Subject: a quadcopter that also dives

Hello,

We're a five-person start-up. University groups want to test their own control software on a vehicle that passes between air and water, and we have nothing to hand them. We need a quadcopter that flies, dives, swims and takes off from the water again without anyone touching it. It carries no payload.

We expect to sell 20 a year, and the first five must be with users in five months. Each should cost us about €4,500 in parts and work. We have no money for tooling.

It will work in pools, lakes and the sea, down to 10 m, and must be sealed to IP68. If the power fails under water, it has to come up by itself. Radio doesn't reach down there, so users need a cable link for their trials.

Ready to fly, it must stay under 4 kg, which keeps our users in the lighter class of drone. With its propellers on it should fit a circle of 1 m and a height of 300 mm, so that it rides in the back of a car. Users already own chargers for 22.2 V packs, so it should run on that voltage, with drives rated at 1,600 W in all.

One person will handle it from a jetty. They must be able to change the battery without tools. They switch it on by hand, and no propeller may be able to start while that hand is there.

Landings on concrete at 1 m/s will be normal, and it must stand them. A harder landing may cost a cheap part, but it mustn't open the dry space round the electronics.

Please tell us what you would build.

Regards,
the founders

# The design

**1. One mass for air and water**

To swim without fighting its own weight, the vehicle must weigh almost what it displaces. Under 4 kg therefore means under 4 litres, and every empty corner inside costs ballast. I aim at 3.3 litres and 3.28 kg. That leaves 20 g of lift at the surface to bring it up when the power fails.

The load cases follow:
- Weight: 3.28 × 9.81 = 32 N.
- Depth: 10 m of water is 0.1 MPa.
- Landing: I estimate a foot's stiffness at 7.9 N/mm, still to be tested. At 1 m/s, four feet then ask √(31,600 × 3.28) = 322 N. I design for 400 N plus the weight, or 108 N a foot. If two opposite feet land first, each takes √(15,800 × 3.28) / 2 + 16 = 130 N, so the legs must be tested at that too.

**2. Getting through the surface: two rotor planes**

Four single propellers are the simplest layout. In a 1 m circle, with 59 mm between tips, they could be 380 mm across. But all four would meet the surface together, with neither clean air nor clean water to push on. Separate water thrusters would add motors, volume and cost.

I put two propellers on each arm, 162 mm apart in height. The lower plane pushes in the water until the upper one is clear. The upper four then give 4 × 11.5 = 46 N against 32 N of weight. In air all eight give about 72 N after the losses of stacking them, an estimate to be tested.

The propellers are 330 mm and their axes lie 275 mm from the centre. Neighbouring tips clear each other by 275 × √2 − 330 = 59 mm, and the whole is 550 + 330 = 880 mm across.

**3. Eight motors without a moving seal**

Dry motors would need eight shaft seals. I let the motors flood, with coated windings and ceramic bearings, so none of them needs a moving seal.

The same motor drives in both media, without a gearbox. At 380 rpm/V the motor gives 0.025 N m/A, so the controller's 9 A limit yields 0.22 N m. In water the rotors turn slowly, at an estimated 245 rpm at most. Two 4 × 9 × 4 bearings, 10 mm between centres, carry each shaft, and 11.5 N of lift goes into a clip on the upper motors and a shaft shoulder on the inverted lower ones.

Each motor sits on an aluminium seat that plugs one end of a pod. Its leads are potted in the seat with the back of their plug, so that plug stays out of the water. The speed controller is bonded to an aluminium spreader on that wet seat, which cools it. Two such units, each reaching 44 mm in, and 18 mm between them for leads set the pod's length of 106 mm.

**4. A hull drawn round a standing battery**

The pack measures 54 × 42 × 120 mm. Lying down, it would need a hull at least √(120² + 42²) = 127 mm across inside; standing, it takes √(54² + 42²) = 68 mm. So it stands in a cradle on the axis, with the power board on one side and the flight controller on the other.

The hull has three shells: an octagonal tub, a round band that carries everything, and a domed lid. At 10 m the tub's flat floor is a hard-worked surface: 1.24 × 0.1 × (54/5)² = 14 MPa as a freely supported disc, against about 48 MPa for the nylon.

The lid seals on its spigot, so the O-ring's squeeze doesn't depend on the latches. Four latches hold 4 × 55 = 220 N. A relief valve opens at 0.1 bar, when the air inside pushes with 0.01 × π/4 × 108² = 92 N.

**5. Arms that hold and carry the leads**

Each arm is a bought carbon tube, 22 mm outside and 19 mm inside. An arm's 23 N of lift at 175 mm from the collar makes 4.0 N m, or 8.7 MPa on a section modulus of 464 mm³. Tapered keys at both ends set the pod upright without a jig.

**6. Legs that break before the hull**

The leg is a bolt-on nylon part, about 16 mm deep at its root. At its first window, 108 N × 97 mm = 10.5 N m gives about 20 MPa as a beam. The band's ear sees 108 × 132 = 14.3 N m at the wall. Its 41 × 11 mm plate alone would carry that at 17 MPa, and two gussets, 33 mm high at the wall, stiffen it. I estimate that the leg breaks at 170 to 200 N and the hull at about 270 N; both need a test.

**7. Switching on among eight propellers**

The blades leave a circle of 220 mm free over the hull. The dome's crown is the switch's dial, so the hand comes from above, and the dial's edge lies 90 mm from the nearest tip.

The dial starts only the 5 V supply. The drives get power when someone arms by radio or cable. The user should step back first, but nothing enforces that yet. A watchdog cuts them 0.1 s after the controller's last pulse.

**8. Fresh water and salt**

A steel plate of 26 g lies under the battery. Sea water lifts 3.3 × 25 = 83 g more, so three further plates go in.

**How the pieces are made**

Twenty a year and no tooling money rule out moulds.
- Lid, band, tub and pods: PA12 powder printing with stock on the sealing faces, which are then machined; sealed and painted.
- Arm collars: PA12 printed, then bored.
- Legs, cradle and dial: PA12 as printed; the dial is painted. The legs lie on their sides, so that they bend along the layers.
- Motor seats and propeller caps: 6061-T6, turned and drilled, anodised; the seats' flanges are milled.
- Heat spreaders: 5052 sheet, laser-cut, one bend.
- Trim plates: laser-cut stainless 316.
- Pads: cut foam.
- Power board: four layers, varnished.
- Bought: motors, propellers, speed controllers, tubes, battery, flight controller, radio, latches, hose clamps, plugs, O-rings, and four M10 fittings (switch, cable port, depth sensor, relief valve).

**Leads**

- Two supply pairs, two signal leads and a leak probe's lead run down each tube.
- Each arm has its own 25 A fuse for 18 A.
- Slack in the pod lets a drive come out far enough to be unplugged.
- A coiled lead to the switch lets the lid lie beside the hull.

**Order of assembly**

1. Build the eight drives: motor, seat, potted plug, spreader, controller.
2. Fit inserts, legs, water sensor and cable port to the band.
3. Push in each tube, bond its collar in place and screw it down. Clamp on the pod, then fit its two drives.
4. Load the cradle with its boards and lower it onto the band's posts. Plug in the lower leads.
5. Screw on the tub from below; a key lets it on one way only. Plug in the flight controller's leads from above.
6. Fit trim plate, battery and strap; plug in the switch's lead, then the battery; close the lid.
7. Draw a test vacuum through the relief valve, fit the propellers, and trim in water.

For service, a drive comes out after two screws, and a leg after four; the leg with the water sensor also needs its potted lead renewed.

**Check against the brief**

- Fly, dive, swim and take off again: to be tested.
- 20 a year, first five in five months: no piece waits for a mould; the date is to be proved.
- €4,500: not costed. Printed shells, one motor type for air and water, and standard plugs and fittings serve it.
- 10 m and IP68: to be tested.
- Pools, lakes and the sea: trim is provided for; corrosion of the aluminium seats round their stainless screws needs a soak test.
- Comes up without power: to be tested. The 20 g margin is small, so each vehicle is weighed in water. Pressure also shrinks the hull, and 20 ml lost at 10 m would cancel the margin. That loss has to be worked out before release, and the trim plate lightened to suit.
- Cable link: met at the vehicle, by a four-pin port; the cable itself is still to be chosen.
- Under 4 kg: met by estimate, at 3.28 kg, or 3.36 kg trimmed for the sea.
- 1 m circle, 300 mm high: met, at 880 mm and 251 mm.
- 22.2 V and 1,600 W: met as a rating, by eight motors of 200 W. At 22.2 V the 9 A limit lets them draw 8 × 9 × 22.2 = 1,598 W.
- One person on a jetty: lifting up to 3.36 kg out of the water, past the propellers, has to be tried.
- Battery without tools: to be tested. Latches, strap and plug open by hand, but the lid's O-ring may hold it too tightly for a thumb.
- No start with the hand at the switch: missed. The dial alone starts no propeller, but nothing senses the hand, so a second person could arm too early. Before any vehicle goes to a user, all eight drives must be locked against starting while a hand is at the dial, whoever arms. The lock has to be proved on a wet lid too, where it must neither miss a hand nor bar a new start from the lake. The model still lacks this lock.
- Landing at 1 m/s, and a hull that outlasts the legs: to be tested.

**Trade-offs**

- Hull, arms and pods are one dry room without bulkheads, so one bad leak sinks the vehicle. Five probes give warning. This one stays open: you must tell me whether a vehicle may be lost that way. If not, it needs a recovery float, which isn't in the model yet.
- The centre of gravity lies only an estimated 2 to 3 mm under the centre of buoyancy. That makes it easy to pitch over for swimming, but it rights itself weakly.
- The battery holds 89 Wh, and full power empties it in 4 Ah / 72 A = 3.3 minutes. Hovering time has to be measured.
- There is no buoyancy to spare for a payload.

design.py (build123d, millimetres) builds the pieces and their assembly, and ends with product, the parts list, where each made piece names the folder of its shop programs. Its other words: bodies: what moves as one, the first standing still; joins: how the copies of a body hold; joints: a tree, each at 0 in the pose drawn; holds_by: the pair that keeps a setting, or hand, or load; flexible: thin and springy; cables: drawn only; order: each copy with the way it comes from, and how far; show: about six seconds of the product at work; yearly: how many are made in a year; spec: the ratings, loads, sizes and flows of such a product; drives: what moves each axis; balances: it walks, flies, swims or balances. Part 1 of 3:

FILE: design.py
"""Hybrid aerial and underwater multirotor: a sealed hull, four arms and eight flooded rotors in two planes."""

import math

from build123d import *


# Layout: the legs lie on x and y, the arms on the diagonals
ARMS = 4
ARM_ANGLE = 45
ROTOR_R = 275
TUB_Z, TUB_H = 70, 56
BAND_Z, BAND_H = TUB_Z + TUB_H, 62
LID_Z = BAND_Z + BAND_H
SOCKET_Z = 37  # arm axis above the band's underside
ARM_Z = BAND_Z + SOCKET_Z
BLADE_ANGLES = [35, 115, 55, 52, -8, 106, 84, 83]  # from +x: upper and lower propeller of each arm
SPINS = [1, -1, -1, 1, 1, -1, -1, 1]  # 1: anticlockwise from above

# Screw holes and heat-set inserts (hole diameter, insert length)
M2, M25, M3 = 2, 2.5, 3
M25_PITCH = 0.45
M25_CLOSE, M25_CLEAR, M3_CLOSE, M3_CLEAR, M3_LOOSE = 2.7, 2.9, 3.2, 3.4, 3.6
M2_INSERT, M3_INSERT, SHORT_INSERT = (3, 4), (4, 5), (4, 4)
INSERT_ROOM = 1.5  # hole beyond the insert
LEAD_IN = 0.5
PRINT_STRAY = 0.3  # of a face that stays as printed
PRINT_PLAY = 0.5  # between such faces
SCREW_HEADS = {("ISO4762", M3): (5.5, 3, 2.5), ("ISO4762", M25): (4.5, 2.5, 2), ("ISO7380", M3): (5.7, 1.65, 2), ("ISO7380", M25): (4.7, 1.4, 1.5), ("ISO7045", M2): (4, 1.6, 1.3)}
M3_LOCK_NUT, M10_THIN_NUT = (5.5, 4), (16, 5)  # across flats, height

# Hull seals: silicone O-rings, 50 Shore A, squeezed 20%
HULL_CORD = 2.5
HULL_GROOVE_W, HULL_GROOVE_DEPTH = 3.2, 2
LID_SEAL_ID, TUB_SEAL_ID = 103, 101  # the lid's seals on its spigot, so its squeeze doesn't depend on the latches

# Lid
WALL = 3
DOME_R = 61
LOBE_R, LOBE_A, LOBE_B = 42, 36, 24  # centre and half axes of the lobes over the arms
LOBE_BLEND, LOBE_FILLET = 20, 10
PEG_D = 5
DIAL_PEGS, DOME_PEGS = (15, 0, 62.5), (41, ARM_ANGLE, 52)  # rings of four: radius, first angle, height of the top
LID_FLANGE_T = 4
SPIGOT_D, SPIGOT_BORE, SPIGOT_H = 107.8, 100, 9
LID_PIN_R, LID_PIN_D, LID_PIN_H = 73, 5, 3
HOOK_W, HOOK_T, HOOK_R, HOOK_LIP = 7, 5, 68.6, 1.2
HOOK_LUG_W, HOOK_LUG_H, HOOK_LUG_R = 13, 12, 64.5

# The dome's crown with its four pegs is the arming switch's dial: a hand reaches it from above both rotor planes, 90 from the nearest blade tip.
# Heights count from the lid's rim
DIAL_D, DIAL_Z, DIAL_GAP = 40, 54, 0.8
TICK_W, TICK_DEPTH, TICK_L, TICK_ANGLE = 1, 0.6, 6, 45  # the dial's tick meets the lid's when the switch is off
SWITCH_Z, SWITCH_FLOOR, SWITCH_SEAT_D = 47, 4.5, 16
SPINDLE_D, SPINDLE_FLAT, SPINDLE_L, SPINDLE_INSIDE = 6, 4.5, 6, 3  # 6 mm D shaft

# Band
BAND_R, SEAM = 63, 0.8
BAND_UNDERSIDE = [(64, 0), (65, 7), (69, 14), (80, 20)]  # radius, height: the lobes run out into the round foot
MOUTH_D, TOP_FLANGE_T = 108, SPIGOT_H
LID_GROOVE_D = MOUTH_D - 2 * HULL_GROOVE_DEPTH
THROAT_D, BOTTOM_FLANGE_T = 97, 4
SOCKET_W, SOCKET_CORNER, SOCKET_END = 34, 3, 93
WINDOW_FROM, WINDOW_H = 81, 17
EAR_W, EAR_ROOT_W, EAR_T, EAR_END = 34, 42, 11, 88  # it widens evenly from its end into the wall
EAR_CORNER, EAR_BLEND = 3, 4
GUSSET_GAP, GUSSET_END, GUSSET_H = 29, 86, 36  # one on each flank of an ear; a nut driver passes between them
RIB_T, RIB_FOOT, RIB_HEAD = 6, 49, 53  # one behind each gusset
RIB_Y = (GUSSET_GAP + RIB_T) / 2
PAD_R, PAD_INNER_R = 63.5, 57  # flat seats for latches and fittings
PORT_Z, PORT_D, PORT_PAD_D = 22, 10.2, 20  # M10 bulkhead fittings
LATCH_PIVOT_Z, LATCH_PAD_Z, LATCH_PAD_W, LATCH_PAD_H, LATCH_PAD_T = 56.5, 59.5, 13, 22.5, 7.5
POST_R, POST_D, POST_H = 46.5, 8, 15  # carry the battery cradle
POST_ANGLES = [22.5, 157.5, 202.5, 337.5]
THROAT_KEY_W, THROAT_KEY_R, THROAT_KEY_ANGLE = 6, 45.5, 90  # lets the tub on one way only
GRIP_W, GRIP_R = 16, 71  # recesses under two lobes of the lid
LEAD_POT_D = 6  # potted inlet of the water sensor's lead

# Tub
TUB_AF, TUB_CORNER = 114, 12
TUB_FLOOR, TUB_FLANGE_T = 5, 5
TUB_MOUTH_D, TUB_PILOT_D, TUB_PILOT_H = 93, 96.2, 4  # the pilot is milled, and its play takes up the stray of the band's throat
TUB_SCREWS, TUB_SCREW_R, TUB_SCREW_ANGLE = 8, 57, 22.5
COLUMN_D = 10  # round each screw; it stands out of the corner as a rib
TUB_PORT_Z, TUB_PORT_ANGLES = 26, (0, 90)
TUB_PORT_PAD = 1.5

# Leg: (radius, height) along its upper and its lower edge, from the root to the straight shin
LEG_W, SHIN_W, LEG_EDGE = 14, 10, 2  # it narrows evenly from the ear's end to the foot
LEG_BACK = [(88, 126), (104, 124), (128, 116), (152, 101), (170, 80), (182.5, 56), (190.5, 35)]
LEG_BELLY = [(88, 110), (100, 108.5), (122, 102), (142, 90.5), (159, 72), (172, 51), (181, 31)]
FOOT_R, FOOT_L, FOOT_W, FOOT_T = 195, 14, 12, 3
ANKLE = 9  # along the floor
LEG_ROOT, LEG_PAD_W, LEG_PAD_T, LEG_PAD_BLEND = 64, 28, 4, 9
LEG_SCREWS_R, LEG_SCREW_PITCH = 76, (13, 21)
LEG_PEG_D, LEG_PEG_H = 6, 3
LEG_WINDOWS = [(98, 117.5, -10), (113, 113.5, -20), (127, 108, -29)]  # radius, height, slope
LEG_WINDOW = (10, 4)
LEAD_D, LEAD_WAY = 1.6, 2.2  # the water sensor's lead and its holes
LEAD_GROOVE_W, LEAD_GROOVE_SHIFT = 2.4, (1.5, 2)  # its groove's floor is the leg's lower edge, shifted out and up
SENSOR_Z, SENSOR_SIZE = 17, (5, 6, 20)

# Arm
TUBE_D, TUBE_WALL = 22, 1.5
TUBE_FROM, TUBE_L = 57, 205
TUBE_BORE = 22.1
TUBE_NOSE_D, TUBE_NOSE_L, TUBE_RAMP = 20.8, 5, 15  # each end steps down inside the O-ring's bore, so that its notches pass the ring untouched
NOTCH_W, NOTCH_L, NOTCH_TAPER = 5, 4, 15  # two in each end, all four cut in line
KEY_L, KEY_RISE = 3.5, 0.3  # the notches wedge on the sockets' keys without play, this far off the floor
WIRE_BORE, SLEEVE_D, SLEEVE_SHOULDER = 17, 28, 2.5
ARM_SEAL_ID, ARM_CORD, ARM_GROOVE_D, ARM_GROOVE_W = 21.5, 2, 25.2, 2.7  # O-ring squeezed 20%
HULL_GROOVE_R = 73
COLLAR_T, COLLAR_SCREW_PITCH, COLLAR_GLUE_GAP = 7, 25, 0.1
COLLAR_CBORE = (6, 3)

# Pod: x points away from the hull
POD_W, POD_CORNER, POD_L = 38, 8, 106
POD_WALL, POD_ROOM, POD_BORE, POD_BORE_DEPTH = 2.5, 33.2, 33, 11
BOSS_D, BOSS_END = 30, -38
NECK_D, NECK_L, SLIT_W = 26, 10, 1.2
POD_GROOVE_X = -23.5
CLAMP_W, CLAMP_T = 8, 0.6

# Motor seat
SEAT_T = 5
SEAT_SPIGOT_D, SEAT_SPIGOT_L = 32.9, 10
SEAT_CORD, SEAT_SEAL_ID = 1.5, 30
SEAT_GROOVE_D, SEAT_GROOVE_W, SEAT_GROOVE_Z = 30.6, 2.2, -7  # O-ring squeezed 20%
SEAT_POCKET_D, SEAT_POCKET_DEPTH, POTTING_DEPTH = 16, 13.5, 12.5  # cup in which the motor's leads and their plug are potted
SEAT_RELIEF_D, SEAT_RELIEF_DEPTH = 10, 0.5  # under the shaft's end
SEAT_SCREW_Z, SEAT_THREAD_L = -3.8, 4.5
PHASE_D, PHASE_PITCH, PHASE_BEND = 1.8, 2.4, 6
PHASE_LOOP = [(37, 6), (45, -7), (39, -12), (30, -7)]  # out from the rotor's axis, up from the pod's end
PHASE_HOLE, PHASE_HOLES_Y, PHASE_HOLES_Z = 2.4, (-4.5, -1.5, 1.5), 2.2  # from the flange's outer edge into the cup
PHASE_PLUG_SIZE, PHASE_PLUG_Z = (11.5, 5.3, 9), -6.5  # MR30; its back lies in the resin, its mouth in the dry pod
PHASE_PINS_X, PHASE_CUP = (-3.5, 3.5, 0), (2.4, 2.5)  # each lead's pin; diameter and length of its solder cup
SPREADER_HOLES, SPREADER_THREAD_L = [(-11, -1.5), (11, -1.5)], 5.5
BONDED_SEAL, BONDED_LIP = (4.1, 6.35, 1.2), (3.05, 4.1, 1.5)  # size 001: steel ring and rubber lip, squeezed 20%: bore, outside, height

# Heat spreader and speed controller
SHEET_T, BEND_R = 1.5, 1.5
SPREADER_FOOT_L, SPREADER_FOOT_Y = 30, -5.25
SPREADER_W, SPREADER_Y, SPREADER_H, SPREADER_CORNER = 20, 4, 34, 2
SPREADER_SLOT = 12.5  # passes the phase plug, and runs on through the bend
ESC_SIZE = (15, 9.5, 28)
DRIVE_SOCKET_SIZE, DRIVE_SOCKET_Z, DRIVE_PLUG_L = (13.5, 5.5, 11), -6, 6  # XT30(2+2) on the controller's face: supply and signal

# Motor 4006: four M3 on a 25 circle below, two M3 12 apart and a 4 mm shaft on top
MOTOR_D, MOTOR_H, MOTOR_PCD = 44.35, 21, 25
BASE_D, BASE_T = 32, 4.5
BEARING_TUBE_D, BEARING_TUBE_H = 13, 16
STATOR_D, STACK_Z, STACK_H, SLOTS = 40, 8.5, 6, 18
BELL_Z, BELL_RIM_Z, MAGNETS, SPOKES = 6, 18.5, 24, 6
SHAFT_D, SHAFT_STUB, HUB_D, HUB_T = 4, 5.5, 19, 4.5
BEARING_D, BEARING_W, BEARING_Z = 9, 4, (2, 12)  # 684
CLIP_GROOVE_D, CLIP_T = 3.2, 0.6
LEAD_X, LEAD_Z = 18, 2.3
PROP_SCREW_PITCH = 12

# Propeller 13 x 4.4: radius, chord, forward sweep, blade angle, thickness
PROP_D, PROP_HUB_D, PROP_HUB_T = 330, 20, 4
BLADE = [(7, 13, 0, 0, 3), (13, 14, 0, 2, 3), (23, 19, 0, 11, 2.8), (36, 27, -0.5, 20, 2.6), (52, 32, -1, 19, 2.4), (72, 31, -1, 14, 2.1),
         (100, 25, -0.5, 10, 1.7), (130, 18, 0, 8, 1.3), (152, 12, -0.5, 7, 1), (PROP_D / 2, 5, -2, 6, 0.7)]
CAP_D, CAP_T, CAP_BORE = 19, 2, 4.1

# Sprung toggle latch 32 x 16: x runs from the lever's pivot toward the hook, z away from the wall
LATCH_L, LATCH_W, LATCH_T, LATCH_LEVER_W = 32, 16, 0.6, 8
LATCH_PIVOT, LATCH_NOSE, LATCH_PIN = 4, 3, 1.6
BAIL_D, BAIL_END, BAIL_PIVOT, BAIL_EYE_T = 1.5, 12, (-3.2, 2.9), 2.4
LATCH_BASE_L, LATCH_HOLES = 17, (-6, -13.5)
LATCH_SPRING_D, LATCH_WIRE, LATCH_SPRING_FREE, LATCH_SPRING_L = 3.8, 0.8, 8.5, 7.5  # 28 N/mm each: 55 N on the hook when shut, 70 N over centre
BAIL_Y, LATCH_SPRING_X = (LATCH_W - LATCH_SPRING_D) / 2, BAIL_PIVOT[0] - BAIL_EYE_T / 2 - LATCH_SPRING_L

# M10 bulkhead fittings, each with an O-ring 11 x 1.5 under its head
FITTING_D, FITTING_FLATS, FITTING_H, FITTING_THREAD, FITTING_L = 18, 16, 6, 10, 13
FITTING_SEAL_ID, FITTING_CORD = 11, 1.5
FITTING_GROOVE = (10.8, 14.8, 1.15)
TETHER_D, TETHER_L, BLANK_L = 15, 10, 20
VALVE_CAP_D, VALVE_CAP_H = 12, 9

# Battery: it stands on end in its cradle and lifts out through the lid's mouth
BATTERY_SIZE, BATTERY_EDGE, FOAM_T = (54, 42, 120), 3, 1  # its six cells are stacked along x
BATTERY_Y = 1.5
BATTERY_ROOM = (8, 4)  # in the well: for a pack 2 over its size and the print's stray, and along x for 10% of swelling as well
BATTERY_PAD, BATTERY_PAD_X = (10, BATTERY_SIZE[1] - 2, 2), 18  # width, length, corner
END_PAD_T, END_PAD_Y, SIDE_PAD_T, SIDE_PAD_X = 5.5, 16, 3, 20  # two strips of soft foam on each wall centre the pack, squeezed about 30%
WALL_PAD_L, WALL_PAD_W, WALL_PAD_RAMP = 100, 6, (12, 1)  # the ramp at the top: length, thickness at its end
BATTERY_LEADS, BATTERY_ARCH_Z = [(-15, -13), (-22, -13)], 227  # plus and minus, on the side away from the compass
BALANCE_Y, BALANCE_SIZE = 15.5, (20, 5.7, 7)
STRAP_W, STRAP_T, STRAP_BAR_X = 20, 1.2, 35.5
TRIM_PLATES, TRIM_SIZE, TRIM_HOLE = 1, (*BATTERY_SIZE[:2], 1.5), 12

# Battery cradle: heights count from its underside
CRADLE_Z, CRADLE_H, CRADLE_WALL = TUB_Z + TUB_FLOOR + 2, 115, 2
WELL = (BATTERY_SIZE[0] + BATTERY_ROOM[0], BATTERY_SIZE[1] + BATTERY_ROOM[1])
WELL_CORNER, FUNNEL = 2, (2, 6)  # the funnel: flare a side, height
END_WINDOW, BACK_WINDOW, WINDOW_FOOT = (24, 40), (32, 72), 16
STRAP_BAR_Z, STRAP_CHEEK = 103, 4
LUG_Z, LUG_T = BAND_Z + POST_H - CRADLE_Z, 4
INSERT_BOSS_D, INSERT_BOSS_H, INSERT_HOLE_L = 8, 6, 5  # blind, so that no metal faces the cells
BOARD_Y, PANEL_Y = (BATTERY_Y + side * (WELL[1] / 2 + INSERT_BOSS_H) for side in (-1, 1))  # faces that carry the power board and the flight controller
PANEL_W, PANEL_H, PANEL_WINDOW = 40, 44, 22
BATTERY_Z = CRADLE_Z + CRADLE_WALL + FOAM_T + TRIM_PLATES * TRIM_SIZE[2]

# Power board: upright, parts toward -y; its own y counts up from its lower edge
BOARD_W, BOARD_H, BOARD_T, BOARD_CORNER, BOARD_Z = 68, 128, 1.6, 3, 81
BOARD_NOTCH = (24, 11)  # in its upper edge, for the battery's plug
BOARD_HOLES = [(-16, 32), (16, 32), (-22, 100), (22, 100)]
XT90_Y, XT90_PITCH, XT90_SIZE, XT90_PLUG_L = 94, 10.9, (21, 10, 24.6), 14  # its mouth faces up, and the plug stands clear above the hull's rim
XT30_X, XT30_Y, XT30_PITCH, XT30_SIZE, XT30_PLUG_L = [24, -24, -8, 8], 10, 5, (10.2, 5.2, 14), 6  # one for each arm
XT90_HOLE, XT30_HOLE, PIN_PLAY, PIN_STICK_OUT = 3.8, 1.9, 0.2, 1
SOCKET_ROW = 4.2
# The five leak probes share one pin-out and may change places; the water sensor has the only five-way plug, so its electrodes never meet their 5 V
BOARD_SOCKETS = {"pod 1": (24.5, SOCKET_ROW, 2), "pod 2": (-24.5, SOCKET_ROW, 2), "pod 3": (-17, SOCKET_ROW, 2), "pod 4": (17, SOCKET_ROW, 2),
                 "tub": (4.5, SOCKET_ROW, 2), "water": (-6.5, SOCKET_ROW, 5), "switch": (20, 121, 3), "power": (22, 111, 10)}  # x, y, ways
PLUG_GRIP = 0.04  # a plug is this much larger than its socket
GH_PITCH, GH_DEPTH, GH_H, GH_PLUG_H = 1.25, 4.2, 4.2, 2.5

# Flight controller, radio and leak probes
FC_W, FC_PITCH, FC_T, FC_Z = 36, 30.5, 1.6, 195
FC_SOCKETS = {"arm 1": (90, 5, 4), "arm 2": (270, -5, 4), "arm 3": (270, 5, 4), "arm 4": (90, -5, 4),
              "depth": (0, -5, 4), "tether": (0, 5, 4), "radio": (180, 8, 4), "power": (180, -4.3, 10)}  # edge from the top, offset along it, ways
DAMPER_D, DAMPER_H, DAMPER_STUD, DAMPER_THREAD = 7, 8, 4.5, 4
RADIO_SIZE, RADIO_Y, RADIO_Z, ANTENNA_H = (14, 26, 6), 8, 165, 45
PROBE_SIZE, PROBE_AT, POD_PROBE_Z = (6, 16, 4), (-46, 8), -38
DESICCANT_SIZE, DESICCANT_Z = (30, 24, 9), 158

# The ways of the leads inside: none lies over the battery but its own and the lid's, and those of lid, tub and drives have slack to take these off
LID_COIL = (13, 2, 2.4, 7)  # the switch's coiled lead lets the lid lie beside the hull's mouth: radius, turns, pitch, bend that leads into it
SERVICE_LOOP = [(-5, 0, -5), (-4, 0, -18), (3, 0, -23), (10, 0, -18), (9, 2, -7)]  # in the pod: x, y off the lead's lane, z
POD_PROBE_WAY = [(8, 14, -18), (5, 5, -7)]
SUPPLY_WAYS = {"far": [(40, 28, 159), (47, 6, 155), (45, -20, 153), (31, -36, 141), (24, -33, 124)], "near": [(30, -36.5, 161), (15, -38, 147), (8, -33, 125)]}  # for an arm on +x
SIGNAL_WAYS = {"far": [(33, 34, 173), (29, 37, 185)], "near": [(40, -28, 170), (45, -6, 172), (42, 19, 176), (30, 36, 195)]}
PROBE_WAYS = {"far": [(41, 27, 154), (48, 4, 150), (45, -22, 149), (37, -31, 138), (29, -33, 126), (26, -39, 114), (24, -43, 93)], "near": [(31, -39, 154), (17, -41, 139), (15, -41, 118), (16, -43, 93)]}
LEAD_WAYS = {"power": [(25, -41, 189), (32, -36, 182), (45, -17, 176), (49, -2, 167), (46, 13, 165), (33, 30, 166), (11, 42, 167)],
             "switch": [(22, -24, 211), (27, -38, 218), (23, -45, 209)],
             "tether": [(3, 43, 153), (9, 46, 172), (14, 46, 201), (20, 42, 218), (11, 42, 223)],
             "depth": [(-7, 33, 93), (-29, 33, 101), (-11, 37, 114), (17, 34, 118), (2, 35, 138), (-9, 46, 170), (-14, 46, 201), (-20, 42, 218), (-11, 42, 223)],
             "radio": [(-30, 31, 162), (-14, 41, 164)],
             "tub": [(-45, 8, 105), (-44, -8, 114), (-40, -26, 96), (-26, -42, 81), (-4, -46, 80)],
             "water": [(-46, 0, 143), (-39, -2, 128), (-38, -18, 114), (-29, -42, 108), (-12, -46, 93)]}

UP = (Align.CENTER, Align.CENTER, Align.MIN)
DOWN = (Align.CENTER, Align.CENTER, Align.MAX)
OUT = (Align.MIN, Align.CENTER, Align.CENTER)
ALONG_X, ALONG_Y = (0, 90, 0), (-90, 0, 0)


def polar(r, angle):
    return r * math.cos(math.radians(angle)), r * math.sin(math.radians(angle))


def outward(r, z, count=ARMS, first=0):
    """Places round the hull at radius r and height z, each with its z pointing outward and its x up."""
    return [Rot(0, 0, first + 360 * k / count) * Pos(r, 0, z) * Rot(0, 90, 0) * Rot(0, 0, 180) for k in range(count)]


def posts(r):
    """Places at radius r on the lines of the band's four posts, each with its x pointing outward."""
    return [Rot(0, 0, angle) * Pos(r, 0, 0) for angle in POST_ANGLES]


def hull_outline():
    """The circle of the hull with a lobe toward each arm."""
    with BuildSketch() as outline:
        Circle(BAND_R)
        with PolarLocations(LOBE_R, ARMS, ARM_ANGLE):
            Ellipse(LOBE_A, LOBE_B)
        fillet([v for v in outline.vertices() if abs(math.hypot(v.X, v.Y) - BAND_R) < 0.01 and min(abs(v.X), abs(v.Y)) > 1], LOBE_BLEND)
    return outline.sketch


def seal_groove(bore):
    """The face groove for the tub's O-ring."""
    with BuildSketch() as groove:
        Circle((bore + HULL_CORD + HULL_GROOVE_W) / 2)
        Circle((bore + HULL_CORD - HULL_GROOVE_W) / 2, mode=Mode.SUBTRACT)
    return groove.sketch


def notch_outline(length, past):
    """A tapered notch or key that runs along x from the tube's end on x = 0, and starts past that end."""
    slope = math.tan(math.radians(NOTCH_TAPER))
    with BuildSketch() as outline:
        Polygon((-past, NOTCH_W / 2 + past * slope), (-past, -NOTCH_W / 2 - past * slope), (length, length * slope - NOTCH_W / 2), (length, NOTCH_W / 2 - length * slope), align=None)
    return outline.sketch


def tube_socket(mouth, groove, through):
    """The room for an arm tube whose end is on x = 0: lead-in, O-ring groove, a pocket with two keys for its nose, and the wires' way on to -through."""
    r, nose, step = TUBE_BORE / 2, (TUBE_NOSE_D + PRINT_PLAY) / 2, TUBE_NOSE_L - LEAD_IN
    near, far = groove + ARM_GROOVE_W / 2, groove - ARM_GROOVE_W / 2
    with BuildPart() as socket:
        with BuildSketch():
            Polygon((mouth, 0), (mouth, r + LEAD_IN), (mouth - LEAD_IN, r), (near, r), (near, ARM_GROOVE_D / 2), (far, ARM_GROOVE_D / 2), (far, r), (step, r), (step, nose),
                    (-KEY_RISE, nose), (-KEY_RISE, WIRE_BORE / 2), (-through, WIRE_BORE / 2), (-through, 0), align=None)
        revolve(axis=Axis.X)
        for side in (1, -1):
            extrude(Pos(0, 0, side * (WIRE_BORE / 2 + LEAD_IN)) * notch_outline(KEY_L, 1), amount=WALL, dir=(0, 0, side), mode=Mode.SUBTRACT)
    return socket.part


def dome(inset):
    """The hemisphere with its four lobes, smaller all round by inset."""
    with BuildPart() as lobe:
        with BuildSketch():
            with Locations((LOBE_R, 0)):
                Ellipse(LOBE_A - inset, LOBE_B - inset)
            split(bisect_by=Plane.XZ, keep=Keep.BOTTOM)
        revolve(axis=Axis.X, revolution_arc=180)
    with BuildPart() as body:
        Sphere(DOME_R - inset, arc_size1=0, align=UP)
        with PolarLocations(0, ARMS, ARM_ANGLE):
            add(lobe.part)
    return body.part


def dome_pegs(r, first, top):
    with BuildPart() as pegs:
        with Locations((0, 0, top)):
            with PolarLocations(r, ARMS, first):
                Cylinder(PEG_D / 2, top - math.sqrt((DOME_R - WALL / 2) ** 2 - (r + PEG_D / 2) ** 2), align=DOWN)
        fillet(pegs.edges().group_by(Axis.Z)[-1], 1.5)
    return pegs.part


def dome_tick(r):
    """A radial groove in the dome, from the radius r outward."""
    with BuildPart() as tick:
        with PolarLocations(r, 1, TICK_ANGLE):
            Box(TICK_L, TICK_W, DOME_R, align=(Align.MIN, Align.CENTER, Align.MIN))
        Sphere(DOME_R - TICK_DEPTH, mode=Mode.SUBTRACT)
    return tick.part


def fitting_head(play):
    """The outline of a bulkhead fitting's head, with its two spanner flats."""
    with BuildSketch() as head:
        Circle((FITTING_D + play) / 2)
        Rectangle(2 * FITTING_D, FITTING_FLATS + play, mode=Mode.INTERSECT)
    return head.sketch


def spindle_section(play):
    with BuildSketch() as section:
        Circle((SPINDLE_D + play) / 2)
        with Locations((SPINDLE_FLAT - SPINDLE_D / 2 + play / 2, 0)):
            Rectangle(SPINDLE_D, 2 * SPINDLE_D, align=(Align.MIN, Align.CENTER), mode=Mode.SUBTRACT)
    return section.sketch


def make_lid():
    room = split(dome(WALL), Plane.XY.offset(LID_FLANGE_T))
    shell, pegs = dome(0), dome_pegs(*DOME_PEGS)
    recess, recess_z, boss = DIAL_D / 2 + DIAL_GAP, DIAL_Z - DIAL_GAP, (FITTING_D + PRINT_PLAY) / 2 + WALL
    tick = dome_tick(recess - TICK_W)
    with BuildPart() as lug:
        with Locations((HOOK_LUG_R, 0, 0)):
            Box(HOOK_LUG_R - DOME_R + 2 * WALL, HOOK_LUG_W, HOOK_LUG_H, align=(Align.MAX, Align.CENTER, Align.MIN))
        fillet([e for e in lug.edges() if e.center().Z > 1 and e.center().X > DOME_R - 2 * WALL + 1], WALL)
    with BuildPart() as lid:
        add(shell)
        fillet([e for e in lid.edges().filter_by(GeomType.BSPLINE) if e.center().Z > 1], LOBE_FILLET)
        add(pegs)
        with PolarLocations(0, ARMS):  # hooks for the latches, each on a lug
            add(lug.part)
            with Locations((HOOK_R, 0, 0)):
                Box(HOOK_R - DOME_R + WALL, HOOK_W, HOOK_T, align=(Align.MAX, Align.CENTER, Align.MIN))
                Box(HOOK_LIP, HOOK_W, HOOK_T + HOOK_LIP, align=(Align.MAX, Align.CENTER, Align.MIN))
        with PolarLocations(LID_PIN_R, 1, ARM_ANGLE):  # clocks the lid
            Cylinder(LID_PIN_D / 2, LID_PIN_H, align=DOWN)
        chamfer(lid.edges().group_by(Axis.Z)[0], LEAD_IN)
        Cylinder(SPIGOT_D / 2, SPIGOT_H, align=DOWN)  # plugs the band's mouth
        chamfer(lid.edges().group_by(Axis.Z)[0], 2 * LEAD_IN)
        with BuildSketch(Plane.XY.offset(-SPIGOT_H / 2)):  # O-ring groove
            Circle(MOUTH_D / 2)
            Circle(LID_GROOVE_D / 2, mode=Mode.SUBTRACT)
        extrude(amount=HULL_GROOVE_W / 2, both=True, mode=Mode.SUBTRACT)
        add(room, mode=Mode.SUBTRACT)
        Cylinder(SPIGOT_BORE / 2, 2 * SPIGOT_H, mode=Mode.SUBTRACT)

        # Recess for the dial, and under it a pocket that keys the switch's head, with a raised seat for its O-ring
        with BuildSketch(Plane.XZ):
            Polygon((0, SWITCH_Z - SWITCH_FLOOR), (boss, SWITCH_Z - SWITCH_FLOOR), (boss, recess_z - WALL), (recess + WALL, recess_z - WALL), (recess + WALL, DIAL_Z), (0, DIAL_Z), align=None)
        revolve(axis=Axis.Z)
        with Locations((0, 0, recess_z)):
            Cylinder(recess, DOME_R - recess_z + 1, align=UP, mode=Mode.SUBTRACT)
        extrude(Pos(0, 0, SWITCH_Z - LEAD_IN) * fitting_head(PRINT_PLAY), amount=DOME_R - SWITCH_Z, mode=Mode.SUBTRACT)
        with Locations((0, 0, SWITCH_Z)):
            Cylinder(SWITCH_SEAT_D / 2, LEAD_IN, align=DOWN)
            CounterSinkHole(PORT_D / 2, PORT_D / 2 + 0.3, SWITCH_FLOOR, counter_sink_angle=90)
        add(tick, mode=Mode.SUBTRACT)
    return lid.part


def make_arming_switch_dial():
    """The crown of the dome, about the lid's origin; finger and thumb turn it by its pegs."""
    pegs, tick = dome_pegs(*DIAL_PEGS), dome_tick(DIAL_D / 2 - TICK_L + TICK_W)
    with BuildPart() as dial:
        Sphere(DOME_R)
        with Locations((0, 0, DIAL_Z)):
            Cylinder(DIAL_D / 2, DOME_R, align=UP, mode=Mode.INTERSECT)
        chamfer(dial.edges().group_by(Axis.Z)[0], LEAD_IN)
        add(pegs)
        add(tick, mode=Mode.SUBTRACT)
        extrude(Pos(0, 0, SWITCH_Z + FITTING_H) * spindle_section(PRINT_STRAY), amount=SPINDLE_L, mode=Mode.SUBTRACT)
        chamfer(dial.faces().sort_by(Axis.Z)[0].inner_wires()[0].edges(), LEAD_IN)
    return dial.part


def leg_ear():
    """The ear for a leg on +x: a plate between two gussets, stronger than the leg, so that a crash breaks the leg and spares the hull."""
    with BuildPart() as ear:
        with BuildSketch() as plan:
            Polygon((PAD_INNER_R, -EAR_ROOT_W / 2), (EAR_END, -EAR_W / 2), (EAR_END, EAR_W / 2), (PAD_INNER_R, EAR_ROOT_W / 2), align=None)
            fillet(plan.vertices().group_by(Axis.X)[-1], EAR_CORNER)
            Circle(BAND_R - PRINT_STRAY)
            fillet([v for v in plan.vertices() if PAD_INNER_R < v.X < BAND_R], EAR_BLEND)
            Rectangle(2 * PAD_INNER_R, 2 * BAND_R, mode=Mode.SUBTRACT)
            split(bisect_by=Plane.YZ)
        extrude(amount=GUSSET_H)
        with BuildSketch(Plane.XZ):
            Polygon((PAD_INNER_R, GUSSET_H), (GUSSET_END, EAR_T), (EAR_END, EAR_T), (EAR_END, GUSSET_H), align=None)
        extrude(amount=EAR_ROOT_W, both=True, mode=Mode.SUBTRACT)
        with Locations((0, 0, EAR_T)):
            Box(2 * EAR_END, GUSSET_GAP, GUSSET_H, align=UP, mode=Mode.SUBTRACT)
    return ear.part


def make_band():
    inner, ear = BAND_R - WALL, leg_ear()
    with BuildPart() as band:
        extrude(hull_outline(), amount=BAND_H)
        chamfer(band.edges().group_by(Axis.Z)[-1], SEAM)
        with BuildSketch(Plane.XZ):
            with BuildLine():
                Spline(*BAND_UNDERSIDE)
                Polyline(BAND_UNDERSIDE[-1], (SOCKET_END, BAND_UNDERSIDE[-1][1]), (SOCKET_END, 0), BAND_UNDERSIDE[0])
            make_face()
        revolve(axis=Axis.Z, mode=Mode.SUBTRACT)
        with BuildSketch(*outward(SOCKET_END, SOCKET_Z, first=ARM_ANGLE)):  # arm sockets
            RectangleRounded(SOCKET_W, SOCKET_W, SOCKET_CORNER)
        extrude(amount=TUBE_FROM - SOCKET_END)
        with PolarLocations(0, ARMS, ARM_ANGLE):  # their side windows
            with Locations((WINDOW_FROM, 0, SOCKET_Z)):
                Box(SOCKET_END - WINDOW_FROM, SOCKET_W, WINDOW_H, align=OUT, mode=Mode.SUBTRACT)
        with PolarLocations(0, ARMS):
            add(ear)

        # The room inside, between its two flanges
        with Locations((0, 0, BOTTOM_FLANGE_T)):
            Cylinder(inner, BAND_H - BOTTOM_FLANGE_T - TOP_FLANGE_T, align=UP, mode=Mode.SUBTRACT)
        Cylinder(THROAT_D / 2, BAND_H, align=UP, mode=Mode.SUBTRACT)
        with Locations((0, 0, BAND_H)):
            CounterSinkHole(MOUTH_D / 2, MOUTH_D / 2 + 2 * LEAD_IN, TOP_FLANGE_T, counter_sink_angle=60)
            with PolarLocations(LID_PIN_R, 1, ARM_ANGLE):
                Hole((LID_PIN_D + PRINT_PLAY) / 2, LID_PIN_H + 1)
            with PolarLocations(GRIP_R, 2, ARM_ANGLE + 90):  # a thumb lifts the lid here, or a blade that bears on the arm's socket
                Box(SOCKET_END - GRIP_R, GRIP_W, BAND_H - SOCKET_Z - SOCKET_W / 2, align=(Align.MIN, Align.CENTER, Align.MAX), mode=Mode.SUBTRACT)

        # Ribs lead the legs' moment from the ears up to the top flange
        with BuildSketch(*[Rot(0, 0, 90 * k) * Plane.XZ.offset(y).location for k in range(ARMS) for y in (-RIB_Y, RIB_Y)]):
            Polygon((RIB_FOOT, 0), (inner - 0.5, 0), (inner - 0.5, BAND_H - TOP_FLANGE_T), (RIB_HEAD, BAND_H - TOP_FLANGE_T), (RIB_FOOT, POST_H), align=None)
        extrude(amount=RIB_T / 2, both=True)
        with PolarLocations(RIB_FOOT, ARMS):
            Box(inner - RIB_FOOT + 1, 2 * RIB_Y, EAR_T, align=(Align.MIN, Align.CENTER, Align.MIN))

        # Bores for the arms and inserts for their collars
        with Locations(*outward(TUBE_FROM - SLEEVE_SHOULDER, SOCKET_Z, first=ARM_ANGLE)):
            Cylinder(SLEEVE_D / 2, BAND_R - TUBE_FROM + SLEEVE_SHOULDER, align=UP)
        socket = Pos(TUBE_FROM, 0, SOCKET_Z) * tube_socket(WINDOW_FROM - TUBE_FROM, HULL_GROOVE_R - TUBE_FROM, SLEEVE_SHOULDER + LEAD_IN)
        with PolarLocations(0, ARMS, ARM_ANGLE):
            add(socket, mode=Mode.SUBTRACT)
        with Locations(*outward(SOCKET_END, SOCKET_Z, first=ARM_ANGLE)):
            Cylinder(TUBE_BORE / 2 + LEAD_IN, SOCKET_END - WINDOW_FROM, align=DOWN, mode=Mode.SUBTRACT)
            with GridLocations(COLLAR_SCREW_PITCH, COLLAR_SCREW_PITCH, 2, 2):
                Hole(M3_INSERT[0] / 2, M3_INSERT[1] + INSERT_ROOM)

        # Seats for the latches, the tether port on +y and the potted lead on -x
        with Locations(*outward(PAD_R, LATCH_PAD_Z)):
            Box(LATCH_PAD_H, LATCH_PAD_W, LATCH_PAD_T, align=(Align.MAX, Align.CENTER, Align.MAX))
        with Locations(*outward(PAD_R, LATCH_PIVOT_Z)):
            with Locations(*[(x, 0) for x in LATCH_HOLES]):
                Cylinder(M2_INSERT[0] / 2, M2_INSERT[1] + 1, align=DOWN, mode=Mode.SUBTRACT)
        with Locations(outward(PAD_R, PORT_Z)[1]):
            Cylinder(PORT_PAD_D / 2, PAD_R - PAD_INNER_R, align=DOWN)
            CounterSinkHole(PORT_D / 2, PORT_D / 2 + 0.3, PAD_R - PAD_INNER_R, counter_sink_angle=90)
        with Locations(outward(PAD_R, PORT_Z)[2]):
            Cylinder(LEAD_POT_D / 2 + 2, PAD_R - PAD_INNER_R, align=DOWN)
            Hole(LEAD_POT_D / 2, PAD_R - PAD_INNER_R)

        # Bosses for the tub's screws, posts for the cradle and the key for the tub's pilot
        with PolarLocations(TUB_SCREW_R, TUB_SCREWS, TUB_SCREW_ANGLE):
            Cylinder(COLUMN_D / 2, M3_INSERT[1] + INSERT_ROOM + WALL, align=UP)
        with BuildSketch():
            with Locations(*posts((POST_R + TUB_SCREW_R) / 2)):
                SlotCenterToCenter(TUB_SCREW_R - POST_R, POST_D)
        extrude(amount=POST_H)
        with PolarLocations(THROAT_KEY_R, 1, THROAT_KEY_ANGLE):
            Box(inner - THROAT_KEY_R, THROAT_KEY_W, BOTTOM_FLANGE_T, align=(Align.MIN, Align.CENTER, Align.MIN))
        with PolarLocations(TUB_SCREW_R, TUB_SCREWS, TUB_SCREW_ANGLE):
            Hole(M3_INSERT[0] / 2, M3_INSERT[1] + INSERT_ROOM)
        with Locations((0, 0, POST_H)):
            with Locations(*posts(POST_R)):
                Hole(M3_INSERT[0] / 2, M3_INSERT[1] + INSERT_ROOM)
        with PolarLocations(LEG_SCREWS_R, ARMS):
            Hole((LEG_PEG_D + PRINT_PLAY) / 2, EAR_T)
            with GridLocations(*LEG_SCREW_PITCH, 2, 2):
                Hole(M3_CLEAR / 2, EAR_T)
    return band.part


def make_tub():
    inner = TUB_AF / 2 - WALL
    with BuildPart() as tub:
        with BuildSketch() as outline:
            RegularPolygon(TUB_AF / 2, TUB_SCREWS, major_radius=False, rotation=TUB_SCREW_ANGLE)
            fillet(outline.vertices(), TUB_CORNER)
        extrude(amount=TUB_H)
        chamfer(tub.edges().group_by(Axis.Z)[0], 0.8)
        with PolarLocations(TUB_SCREW_R, TUB_SCREWS, TUB_SCREW_ANGLE):
            Cylinder(COLUMN_D / 2, TUB_H, align=UP)
        with BuildSketch(Plane.XY.offset(TUB_FLOOR)) as room:  # the room, with a screw column in each corner
            RegularPolygon(inner, TUB_SCREWS, major_radius=False, rotation=TUB_SCREW_ANGLE)
            with PolarLocations(TUB_SCREW_R, TUB_SCREWS, TUB_SCREW_ANGLE):
                Circle(COLUMN_D / 2, mode=Mode.SUBTRACT)
            fillet([v for v in room.vertices() if math.hypot(v.X, v.Y) > inner + 1], 1)
        extrude(amount=TUB_H - TUB_FLOOR - TUB_FLANGE_T, mode=Mode.SUBTRACT)

        # Pilot in the band's throat; its gaps take the posts and the key one way round only
        pilot, top, play = TUB_PILOT_D / 2, TUB_H + TUB_PILOT_H, 4 * PRINT_STRAY
        with BuildSketch(Plane.XZ):
            Polygon((0, TUB_H), (pilot, TUB_H), (pilot, top - 2 * LEAD_IN), (pilot - 2 * LEAD_IN, top), (0, top), align=None)
        revolve(axis=Axis.Z)
        with BuildSketch(Plane.XY.offset(TUB_H)):
            with Locations(*posts(pilot)):
                Rectangle(POST_D, POST_D + play)
            with PolarLocations(pilot, 1, THROAT_KEY_ANGLE):
                Rectangle(POST_D, THROAT_KEY_W + play)
        extrude(amount=TUB_PILOT_H, mode=Mode.SUBTRACT)

        # Mouth, seal groove, and the screw holes, which are drilled like those of the band's inserts
        with Locations((0, 0, top)):
            Hole(TUB_MOUTH_D / 2, TUB_PILOT_H + TUB_FLANGE_T)
            with PolarLocations(TUB_SCREW_R, TUB_SCREWS, TUB_SCREW_ANGLE):
                Hole(M3_LOOSE / 2)
        extrude(Pos(0, 0, TUB_H) * seal_groove(TUB_SEAL_ID), amount=-HULL_GROOVE_DEPTH, mode=Mode.SUBTRACT)

        # Seats for the relief valve and the depth sensor
        with Locations(*[outward(TUB_AF / 2, TUB_PORT_Z, 1, angle)[0] for angle in TUB_PORT_ANGLES]):
            Cylinder(PORT_PAD_D / 2, WALL + TUB_PORT_PAD, align=DOWN)
            CounterSinkHole(PORT_D / 2, PORT_D / 2 + 0.3, WALL + TUB_PORT_PAD, counter_sink_angle=90)
    return tub.part


def shin_place():
    """Where the water sensor sits on the straight back of the shin: z points off the leg, x up along it."""
    top, bottom = Vector(LEG_BACK[-1][0], 0, LEG_BACK[-1][1]), Vector(FOOT_R + ANKLE / 2, 0, FOOT_T)
    up = (top - bottom).normalized()
    return Plane(bottom + up * ((SENSOR_Z - FOOT_T) / up.Z), x_dir=up, z_dir=(up.Z, 0, -up.X)).location


def make_leg():
    """Drawn on +x of the hull's axis, its foot on z = 0."""
    heel, toe = (FOOT_R - ANKLE / 2, FOOT_T), (FOOT_R + ANKLE / 2, FOOT_T)
    root = (LEG_ROOT, LEG_BELLY[0][1])
    with BuildPart() as leg:
        with BuildSketch(Plane.XZ):
            with BuildLine():
                Spline(*LEG_BACK, tangents=[(1, 0), Vector(toe) - Vector(LEG_BACK[-1])])
                Polyline(LEG_BACK[-1], toe, heel, LEG_BELLY[-1])
                Spline(*LEG_BELLY, tangents=[(1, 0), Vector(heel) - Vector(LEG_BELLY[-1])])
                Polyline(LEG_BELLY[0], root, (LEG_ROOT, BAND_Z), LEG_BACK[0])
            make_face()
        extrude(amount=LEG_W, both=True)
        for side in (1, -1):
            split(bisect_by=Plane((EAR_END, side * LEG_W / 2, 0), z_dir=((LEG_W - SHIN_W) / 2, side * (FOOT_R - EAR_END), 0)), keep=Keep.BOTTOM)
        fillet([e for e in leg.edges() if abs(e.center().Y) > 1 and e.center().X > LEG_ROOT + 1 and e.center().Z > FOOT_T + 1], LEG_EDGE)
        with BuildSketch(Plane.XZ):
            with Locations(*[Location((r, z), slope) for r, z, slope in LEG_WINDOWS]):
                SlotOverall(*LEG_WINDOW)
        extrude(amount=LEG_W, both=True, mode=Mode.SUBTRACT)
        with BuildSketch(Plane.XZ * Pos(*LEAD_GROOVE_SHIFT)):  # groove for the water sensor's lead
            low, inner = (3 * Vector(heel) + Vector(LEG_BELLY[-1])) / 4, LEG_SCREWS_R - 2 * LEAD_WAY
            with BuildLine():
                Spline(*LEG_BELLY, tangents=[(1, 0), Vector(heel) - Vector(LEG_BELLY[-1])])
                Polyline(LEG_BELLY[-1], low, (inner, low.Y), (inner, root[1]), LEG_BELLY[0])
            make_face()
        extrude(amount=LEAD_GROOVE_W / 2, both=True, mode=Mode.SUBTRACT)
        with BuildSketch():
            with Locations((FOOT_R, 0)):
                RectangleRounded(FOOT_L, FOOT_W, 3)
        extrude(amount=FOOT_T)
        with BuildSketch(Plane.XY.offset(BAND_Z)):  # pad under the band's ear
            with Locations(((LEG_ROOT + EAR_END) / 2, 0)):
                RectangleRounded(EAR_END - LEG_ROOT, LEG_PAD_W, EAR_CORNER)
        extrude(amount=-LEG_PAD_T)
        for x, width, drop in ((EAR_END, LEG_PAD_W - 2 * EAR_CORNER, 0), (EAR_END + LEG_PAD_BLEND, SHIN_W, 1.5)):  # the pad runs out into the leg's sides
            with BuildSketch(Plane.YZ.offset(x)):
                with Locations((0, BAND_Z - drop)):
                    Rectangle(width, LEG_PAD_T - drop, align=(Align.CENTER, Align.MAX))
        loft()
        with Locations((LEG_SCREWS_R, 0, BAND_Z)):
            Cylinder(LEG_PEG_D / 2, LEG_PEG_H, align=UP)  # locates the leg
            chamfer(leg.edges().group_by(Axis.Z)[-1], LEAD_IN)
            Hole(LEAD_WAY / 2, BAND_Z - LEG_BELLY[0][1] + 1)
            with GridLocations(*LEG_SCREW_PITCH, 2, 2):
                Hole(M3_CLEAR / 2, LEG_PAD_T + 1)
        with Locations(shin_place()):  # the sensor's lead crosses the shin
            Hole(LEAD_WAY / 2, 2 * ANKLE)
    return leg.part


def make_arm_collar():
    with BuildPart() as collar:
        with BuildSketch():
            RectangleRounded(SOCKET_W, SOCKET_W, SOCKET_CORNER)
        extrude(amount=COLLAR_T)
        with Locations((0, 0, COLLAR_T)):
            CounterSinkHole(TUBE_D / 2 + COLLAR_GLUE_GAP, TUBE_D / 2 + COLLAR_GLUE_GAP + LEAD_IN, counter_sink_angle=90)
            with GridLocations(COLLAR_SCREW_PITCH, COLLAR_SCREW_PITCH, 2, 2):
                CounterBoreHole(M3_CLEAR / 2, COLLAR_CBORE[0] / 2, COLLAR_CBORE[1])
    return collar.part


def make_pod():
    floor = TUBE_FROM + TUBE_L - ROTOR_R
    ends = [Pos(0, 0, POD_L / 2), Rot(180, 0, 0) * Pos(0, 0, POD_L / 2)]
    socket = Pos(floor, 0, 0) * Rot(0, 0, 180) * tube_socket(floor - BOSS_END, floor - POD_GROOVE_X, SLEEVE_SHOULDER + LEAD_IN)
    with BuildPart() as pod:
        with BuildSketch():
            RectangleRounded(POD_W, POD_W, POD_CORNER)
        extrude(amount=POD_L / 2, both=True)
        with BuildSketch():  # room for two speed controllers
            RectangleRounded(POD_ROOM, POD_ROOM, POD_CORNER - POD_WALL)
        extrude(amount=POD_L / 2 - POD_BORE_DEPTH, both=True, mode=Mode.SUBTRACT)
        with BuildSketch():  # socket for the arm, with a thin neck under the hose clamp
            Polygon((BOSS_END, 0), (BOSS_END, NECK_D / 2), (BOSS_END + NECK_L, NECK_D / 2), (BOSS_END + NECK_L + 2, BOSS_D / 2),
                    (-POD_W / 2 + POD_WALL, BOSS_D / 2), (floor + SLEEVE_SHOULDER, NECK_D / 2), (floor + SLEEVE_SHOULDER, 0), align=None)
        revolve(axis=Axis.X)
        add(socket, mode=Mode.SUBTRACT)
        with Locations(*[Pos(BOSS_END, 0, 0) * Rot(a, 0, 0) for a in (45, -45)]):
            Box(NECK_L, SLIT_W, BOSS_D, align=OUT, mode=Mode.SUBTRACT)
        with Locations(*ends):
            CounterSinkHole(POD_BORE / 2, POD_BORE / 2 + LEAD_IN, POD_BORE_DEPTH, counter_sink_angle=60)
            with Locations((0, 0, SEAT_SCREW_Z)):  # drilled from the machined end
                Cylinder(M25_CLEAR / 2, POD_W, rotation=ALONG_Y, mode=Mode.SUBTRACT)
            with Locations(*outward(POD_BORE / 2 - LEAD_IN, SEAT_SCREW_Z, 2, 90)):  # the O-ring passes these holes without a cut
                Cone(M25_CLEAR / 2 + 2 * LEAD_IN, M25_CLEAR / 2, 2 * LEAD_IN, align=UP, mode=Mode.SUBTRACT)
    return pod.part


def make_motor_seat():
    """The flange's underside on z = 0; the spigot plugs the pod."""
    r, root, end = SEAT_SPIGOT_D / 2, SEAT_GROOVE_D / 2, -SEAT_SPIGOT_L
    upper, lower = SEAT_GROOVE_Z + SEAT_GROOVE_W / 2, SEAT_GROOVE_Z - SEAT_GROOVE_W / 2
    with BuildPart() as seat:
        with BuildSketch():
            RectangleRounded(POD_W, POD_W, POD_CORNER)
        extrude(amount=SEAT_T)
        with BuildSketch(Plane.XZ):  # spigot with O-ring groove and lead-in
            Polygon((0, 0), (r, 0), (r, upper), (root, upper), (root, lower), (r, lower), (r, end + 2 * LEAD_IN), (r - LEAD_IN, end), (0, end), align=None)
        revolve(axis=Axis.Z)
        with Locations((0, 0, end)):
            Cylinder(SEAT_POCKET_D / 2, SEAT_POCKET_DEPTH, align=UP, mode=Mode.SUBTRACT)
            with Locations(*SPREADER_HOLES):
                Cylinder(M25 / 2, SPREADER_THREAD_L, align=UP, mode=Mode.SUBTRACT)
        with Locations((0, 0, SEAT_T)):
            Hole(SEAT_RELIEF_D / 2, SEAT_RELIEF_DEPTH)
            with PolarLocations(MOTOR_PCD / 2, 4, 45):
                Hole(M3_CLOSE / 2)
        with Locations(*outward(r, SEAT_SCREW_Z, 2, 90)):
            Hole(M25 / 2, SEAT_THREAD_L)
        with Locations(*[(0, y, PHASE_HOLES_Z) for y in PHASE_HOLES_Y]):
            Cylinder(PHASE_HOLE / 2, POD_W / 2, rotation=ALONG_X, align=UP, mode=Mode.SUBTRACT)
    return seat.part

def make_heat_spreader():
    """Its foot lies on z = 0; the speed controller is bonded to the upright."""
    bend_y, bend_z = SPREADER_Y - BEND_R, SHEET_T + BEND_R
    with BuildPart() as spreader:
        with BuildSketch() as foot:
            with Locations((0, SPREADER_FOOT_Y)):
                Rectangle(SPREADER_FOOT_L, bend_y - SPREADER_FOOT_Y, align=(Align.CENTER, Align.MIN))
            fillet(foot.vertices(), SPREADER_CORNER)
            with Locations(*SPREADER_HOLES):
                Circle(M25_CLOSE / 2, mode=Mode.SUBTRACT)
        extrude(amount=SHEET_T)
        with BuildSketch(Plane.YZ):
            with Locations((bend_y, bend_z)):
                Circle(BEND_R + SHEET_T)
                Circle(BEND_R, mode=Mode.SUBTRACT)
                Rectangle(bend_z, bend_z, align=(Align.MIN, Align.MAX), mode=Mode.INTERSECT)
            with Locations((SPREADER_Y, bend_z)):
                Rectangle(SHEET_T, SPREADER_H - bend_z, align=Align.MIN)
        extrude(amount=SPREADER_W / 2, both=True)
        fillet(spreader.edges().filter_by(Axis.Y).group_by(Axis.Z)[-1], SPREADER_CORNER)
        Box(SPREADER_SLOT, SPREADER_FOOT_L, bend_z, align=UP, mode=Mode.SUBTRACT)
    return spreader.part


def make_propeller_cap():
    with BuildPart() as cap:
        Cylinder(CAP_D / 2, CAP_T, align=UP)
        chamfer(cap.edges().filter_by(GeomType.CIRCLE).sort_by(Axis.Z)[-1], LEAD_IN)
        Hole(CAP_BORE / 2)
        with GridLocations(PROP_SCREW_PITCH, 0, 2, 1):
            Hole(M3_CLOSE / 2)
    return cap.part


def board_outline():
    with BuildSketch() as outline:
        Rectangle(BOARD_W, BOARD_H, align=(Align.CENTER, Align.MIN))
        with Locations((0, BOARD_H)):
            Rectangle(*BOARD_NOTCH, align=(Align.CENTER, Align.MAX), mode=Mode.SUBTRACT)
        fillet([v for v in outline.vertices() if abs(v.X) > BOARD_NOTCH[0]], BOARD_CORNER)
        fillet([v for v in outline.vertices() if abs(v.X) < BOARD_NOTCH[0]], 1)
    return outline.sketch


def make_power_board():
    """Feeds the controller with 5 V when the arming switch is on, and the four arms only while the controller then calls for them."""
    with BuildPart() as board:
        extrude(board_outline(), amount=BOARD_T)
        with Locations(*BOARD_HOLES):
            Hole(M3_CLOSE / 2)
        with Locations((0, XT90_Y)):
            with GridLocations(XT90_PITCH, 0, 2, 1):
                Hole(XT90_HOLE / 2)
        with Locations(*[(x, XT30_Y) for x in XT30_X]):
            with GridLocations(XT30_PITCH, 0, 2, 1):
                Hole(XT30_HOLE / 2)
    return board.part


def make_battery_cradle():
    """A well for the battery, which hangs on the band's posts and carries the power board and the flight controller."""
    end, front = WELL[0] / 2, Plane.XZ.offset(-BOARD_Y)
    back = Plane((0, PANEL_Y, FC_Z - CRADLE_Z), x_dir=(-1, 0, 0), z_dir=(0, 1, 0))
    board_holes = [(x, BOARD_Z - CRADLE_Z + y) for x, y in BOARD_HOLES]
    post_x, post_y = polar(POST_R, POST_ANGLES[0])
    with BuildPart() as lug:
        with BuildSketch(Plane.XZ):
            Polygon((end - post_x, LUG_T), (end - post_x, -3 * LUG_T), (-POST_D / 2 + 1, -LUG_T), (-POST_D / 2 + 1, 0), (0, 0), (0, LUG_T), align=None)
        extrude(amount=POST_D / 2, both=True)
        Cylinder(POST_D / 2, LUG_T, align=UP)
        Cylinder((POST_D + PRINT_PLAY) / 2, POST_H, align=DOWN, mode=Mode.SUBTRACT)
        Hole(M3_CLEAR / 2)
    with BuildPart() as cradle:
        for wall, floor, mode in ((CRADLE_WALL, 0, Mode.ADD), (0, CRADLE_WALL, Mode.SUBTRACT)):  # the well, with a funnel at its mouth
            for z, grow in ((floor, wall), (CRADLE_H - FUNNEL[1], wall), (CRADLE_H, wall + FUNNEL[0])):
                with BuildSketch(Plane((0, BATTERY_Y, z))):
                    RectangleRounded(WELL[0] + 2 * grow, WELL[1] + 2 * grow, WELL_CORNER + grow)
            loft(ruled=True, mode=mode)
        for plane, window in ((Plane.YZ.offset(end), END_WINDOW), (Plane.YZ.offset(-end), END_WINDOW), (Plane.XZ.offset(-WELL[1] / 2), BACK_WINDOW)):  # air for the cells
            with BuildSketch(Pos(0, BATTERY_Y, 0) * plane.location):
                with Locations((0, WINDOW_FOOT)):
                    RectangleRounded(*window, 5, align=(Align.CENTER, Align.MIN))
            extrude(amount=CRADLE_WALL, both=True, mode=Mode.SUBTRACT)

        # A bar for the strap in each end, under a notch in which a finger takes the battery
        with Locations((0, 0, STRAP_BAR_Z)):
            with PolarLocations(end + CRADLE_WALL / 2, 2):
                Box(STRAP_BAR_X + STRAP_CHEEK - end - CRADLE_WALL / 2, STRAP_W + 2 + 2 * STRAP_CHEEK, 2 * STRAP_CHEEK + 2, align=OUT)
        with Locations((0, 0, STRAP_BAR_Z - STRAP_CHEEK - 2)):
            Box(2 * POST_R, STRAP_W + 2, CRADLE_H, align=UP, mode=Mode.SUBTRACT)
        with Locations((-STRAP_BAR_X, 0, STRAP_BAR_Z), (STRAP_BAR_X, 0, STRAP_BAR_Z)):
            Cylinder(BATTERY_EDGE, STRAP_W + 2 + STRAP_CHEEK, rotation=ALONG_Y)

        # Four lugs, each with a saddle that locates on its post
        with Locations(*[Location((side * post_x, y, LUG_Z), 90 - 90 * side) for side in (1, -1) for y in (post_y, -post_y)]):
            add(lug.part)

        # Bosses and a rib behind the power board
        with BuildSketch(front):
            with Locations(*board_holes):
                Circle(INSERT_BOSS_D / 2)
            with Locations((0, BOARD_Z - CRADLE_Z + SOCKET_ROW)):
                Rectangle(WELL[0] - 2 * WELL_CORNER, CRADLE_WALL)
        extrude(amount=-INSERT_BOSS_H)
        with Locations(front):
            with Locations(*board_holes):
                Hole(SHORT_INSERT[0] / 2, INSERT_HOLE_L)

        # Panel for the flight controller, with a lead-in for the battery at its top
        with BuildSketch(back):
            Rectangle(PANEL_W, PANEL_H)
        extrude(amount=-INSERT_BOSS_H)
        chamfer(cradle.edges().group_by(Axis.Z)[-1].sort_by(Axis.Y)[0], FUNNEL[0])
        with BuildSketch(back):
            RectangleRounded(PANEL_WINDOW, PANEL_WINDOW, 4)
        extrude(amount=-INSERT_BOSS_H, mode=Mode.SUBTRACT)
        with Locations(back):
            with GridLocations(FC_PITCH, FC_PITCH, 2, 2):
                Hole(SHORT_INSERT[0] / 2, INSERT_HOLE_L)
    return cradle.part


def make_trim_plate():
    """Lies under the battery and takes 0.8% off the buoyancy; sea water needs three more."""
    with BuildPart() as plate:
        with BuildSketch():
            RectangleRounded(*TRIM_SIZE[:2], BATTERY_EDGE)
        extrude(amount=TRIM_SIZE[2])
        Hole(TRIM_HOLE / 2)  # a hook lifts it out
    return plate.part


def make_battery_pad():
    """Foam strip on the cradle's floor."""
    with BuildPart() as pad:
        with BuildSketch():
            RectangleRounded(*BATTERY_PAD)
        extrude(amount=FOAM_T)
    return pad.part


def wall_pad_outline(thickness):
    """From the side: x runs up the well's wall, y toward the battery."""
    return [(0, 0), (0, thickness), (WALL_PAD_L - WALL_PAD_RAMP[0], thickness), (WALL_PAD_L, WALL_PAD_RAMP[1]), (WALL_PAD_L, 0)]


def wall_pad(thickness):
    with BuildPart() as pad:
        with BuildSketch():
            Polygon(*wall_pad_outline(thickness), align=None)
        extrude(amount=WALL_PAD_W / 2, both=True)
    return pad.part


def make_end_pad():
    """Foam strip on an end wall of the well, which gives way as the cells swell."""
    return wall_pad(END_PAD_T)


def make_side_pad():
    """Foam strip on a side wall of the well."""
    return wall_pad(SIDE_PAD_T)


# Bought: arms, motors and propellers


def make_arm_tube():
    r, bore, nose = TUBE_D / 2, TUBE_D / 2 - TUBE_WALL, TUBE_NOSE_D / 2
    ramp = TUBE_NOSE_L + (r - nose) / math.tan(math.radians(TUBE_RAMP))
    end = [(0, bore), (0, nose - 0.3), (0.3, nose), (TUBE_NOSE_L, nose), (ramp, r)]
    with BuildPart() as tube:
        with BuildSketch():
            Polygon(*end, *[(TUBE_L - x, y) for x, y in reversed(end)], align=None)
        revolve(axis=Axis.X)
        for place in (Location(), Location((TUBE_L, 0), 180)):
            extrude(place * notch_outline(NOTCH_L, 1), amount=TUBE_D, both=True, mode=Mode.SUBTRACT)
    return tube.part


def make_hose_clamp():
    """Round the x axis, the worm on top; band and worm are one piece"""
    worm_z = NECK_D / 2 + CLAMP_T + 2.5
    with BuildPart() as clamp:
        Cylinder(NECK_D / 2 + CLAMP_T, CLAMP_W, rotation=ALONG_X)
        with Locations((0, 0, worm_z)):
            Cylinder(3.2, 11, rotation=ALONG_Y)
            with Locations((0, 0, -2)):
                Box(CLAMP_W, 11, 3)
        with BuildSketch(Plane.XZ.offset(5.5)):
            with Locations((0, worm_z)):
                RegularPolygon(3, 6, major_radius=False, rotation=30)
        extrude(amount=3.5)
        Cylinder(NECK_D / 2, CLAMP_W, rotation=ALONG_X, mode=Mode.SUBTRACT)
    return clamp.part


def make_motor_base():
    with BuildPart() as base:
        with BuildSketch():
            Circle(BEARING_TUBE_D / 2 + 2)
            with PolarLocations(0, 2, 45, 180):
                SlotOverall(BASE_D, BASE_D - MOTOR_PCD)
            Rectangle(LEAD_X, 3 * PHASE_PITCH + 1, align=(Align.MIN, Align.CENTER))  # sleeve of the three leads
        extrude(amount=BASE_T)
        Cylinder(BEARING_TUBE_D / 2, BEARING_TUBE_H, align=UP)
        Hole(BEARING_D / 2 - 0.75)
        Cylinder(BEARING_D / 2, BEARING_Z[0] + BEARING_W, align=UP, mode=Mode.SUBTRACT)
        with Locations((0, 0, BEARING_TUBE_H)):
            Hole(BEARING_D / 2, BEARING_W)
        with PolarLocations(MOTOR_PCD / 2, 4, 45):
            Hole(M3 / 2)
    return base.part


def make_motor_stator():
    with BuildPart() as stator:
        with BuildSketch(Plane.XY.offset(STACK_Z)):
            Circle(STATOR_D / 2)
            Circle(STATOR_D / 2 - 0.9, mode=Mode.SUBTRACT)
            with PolarLocations(STATOR_D / 2, SLOTS, 180 / SLOTS):
                Rectangle(4, 1.4, mode=Mode.SUBTRACT)  # slots between the pole shoes
            with PolarLocations(STATOR_D / 4 - 0.25, SLOTS):
                Rectangle(STATOR_D / 2 - 0.5, 1.6)  # teeth
            Circle(HUB_D / 2 + 1.5)
            Circle(BEARING_TUBE_D / 2, mode=Mode.SUBTRACT)
        extrude(amount=STACK_H)
    return stator.part
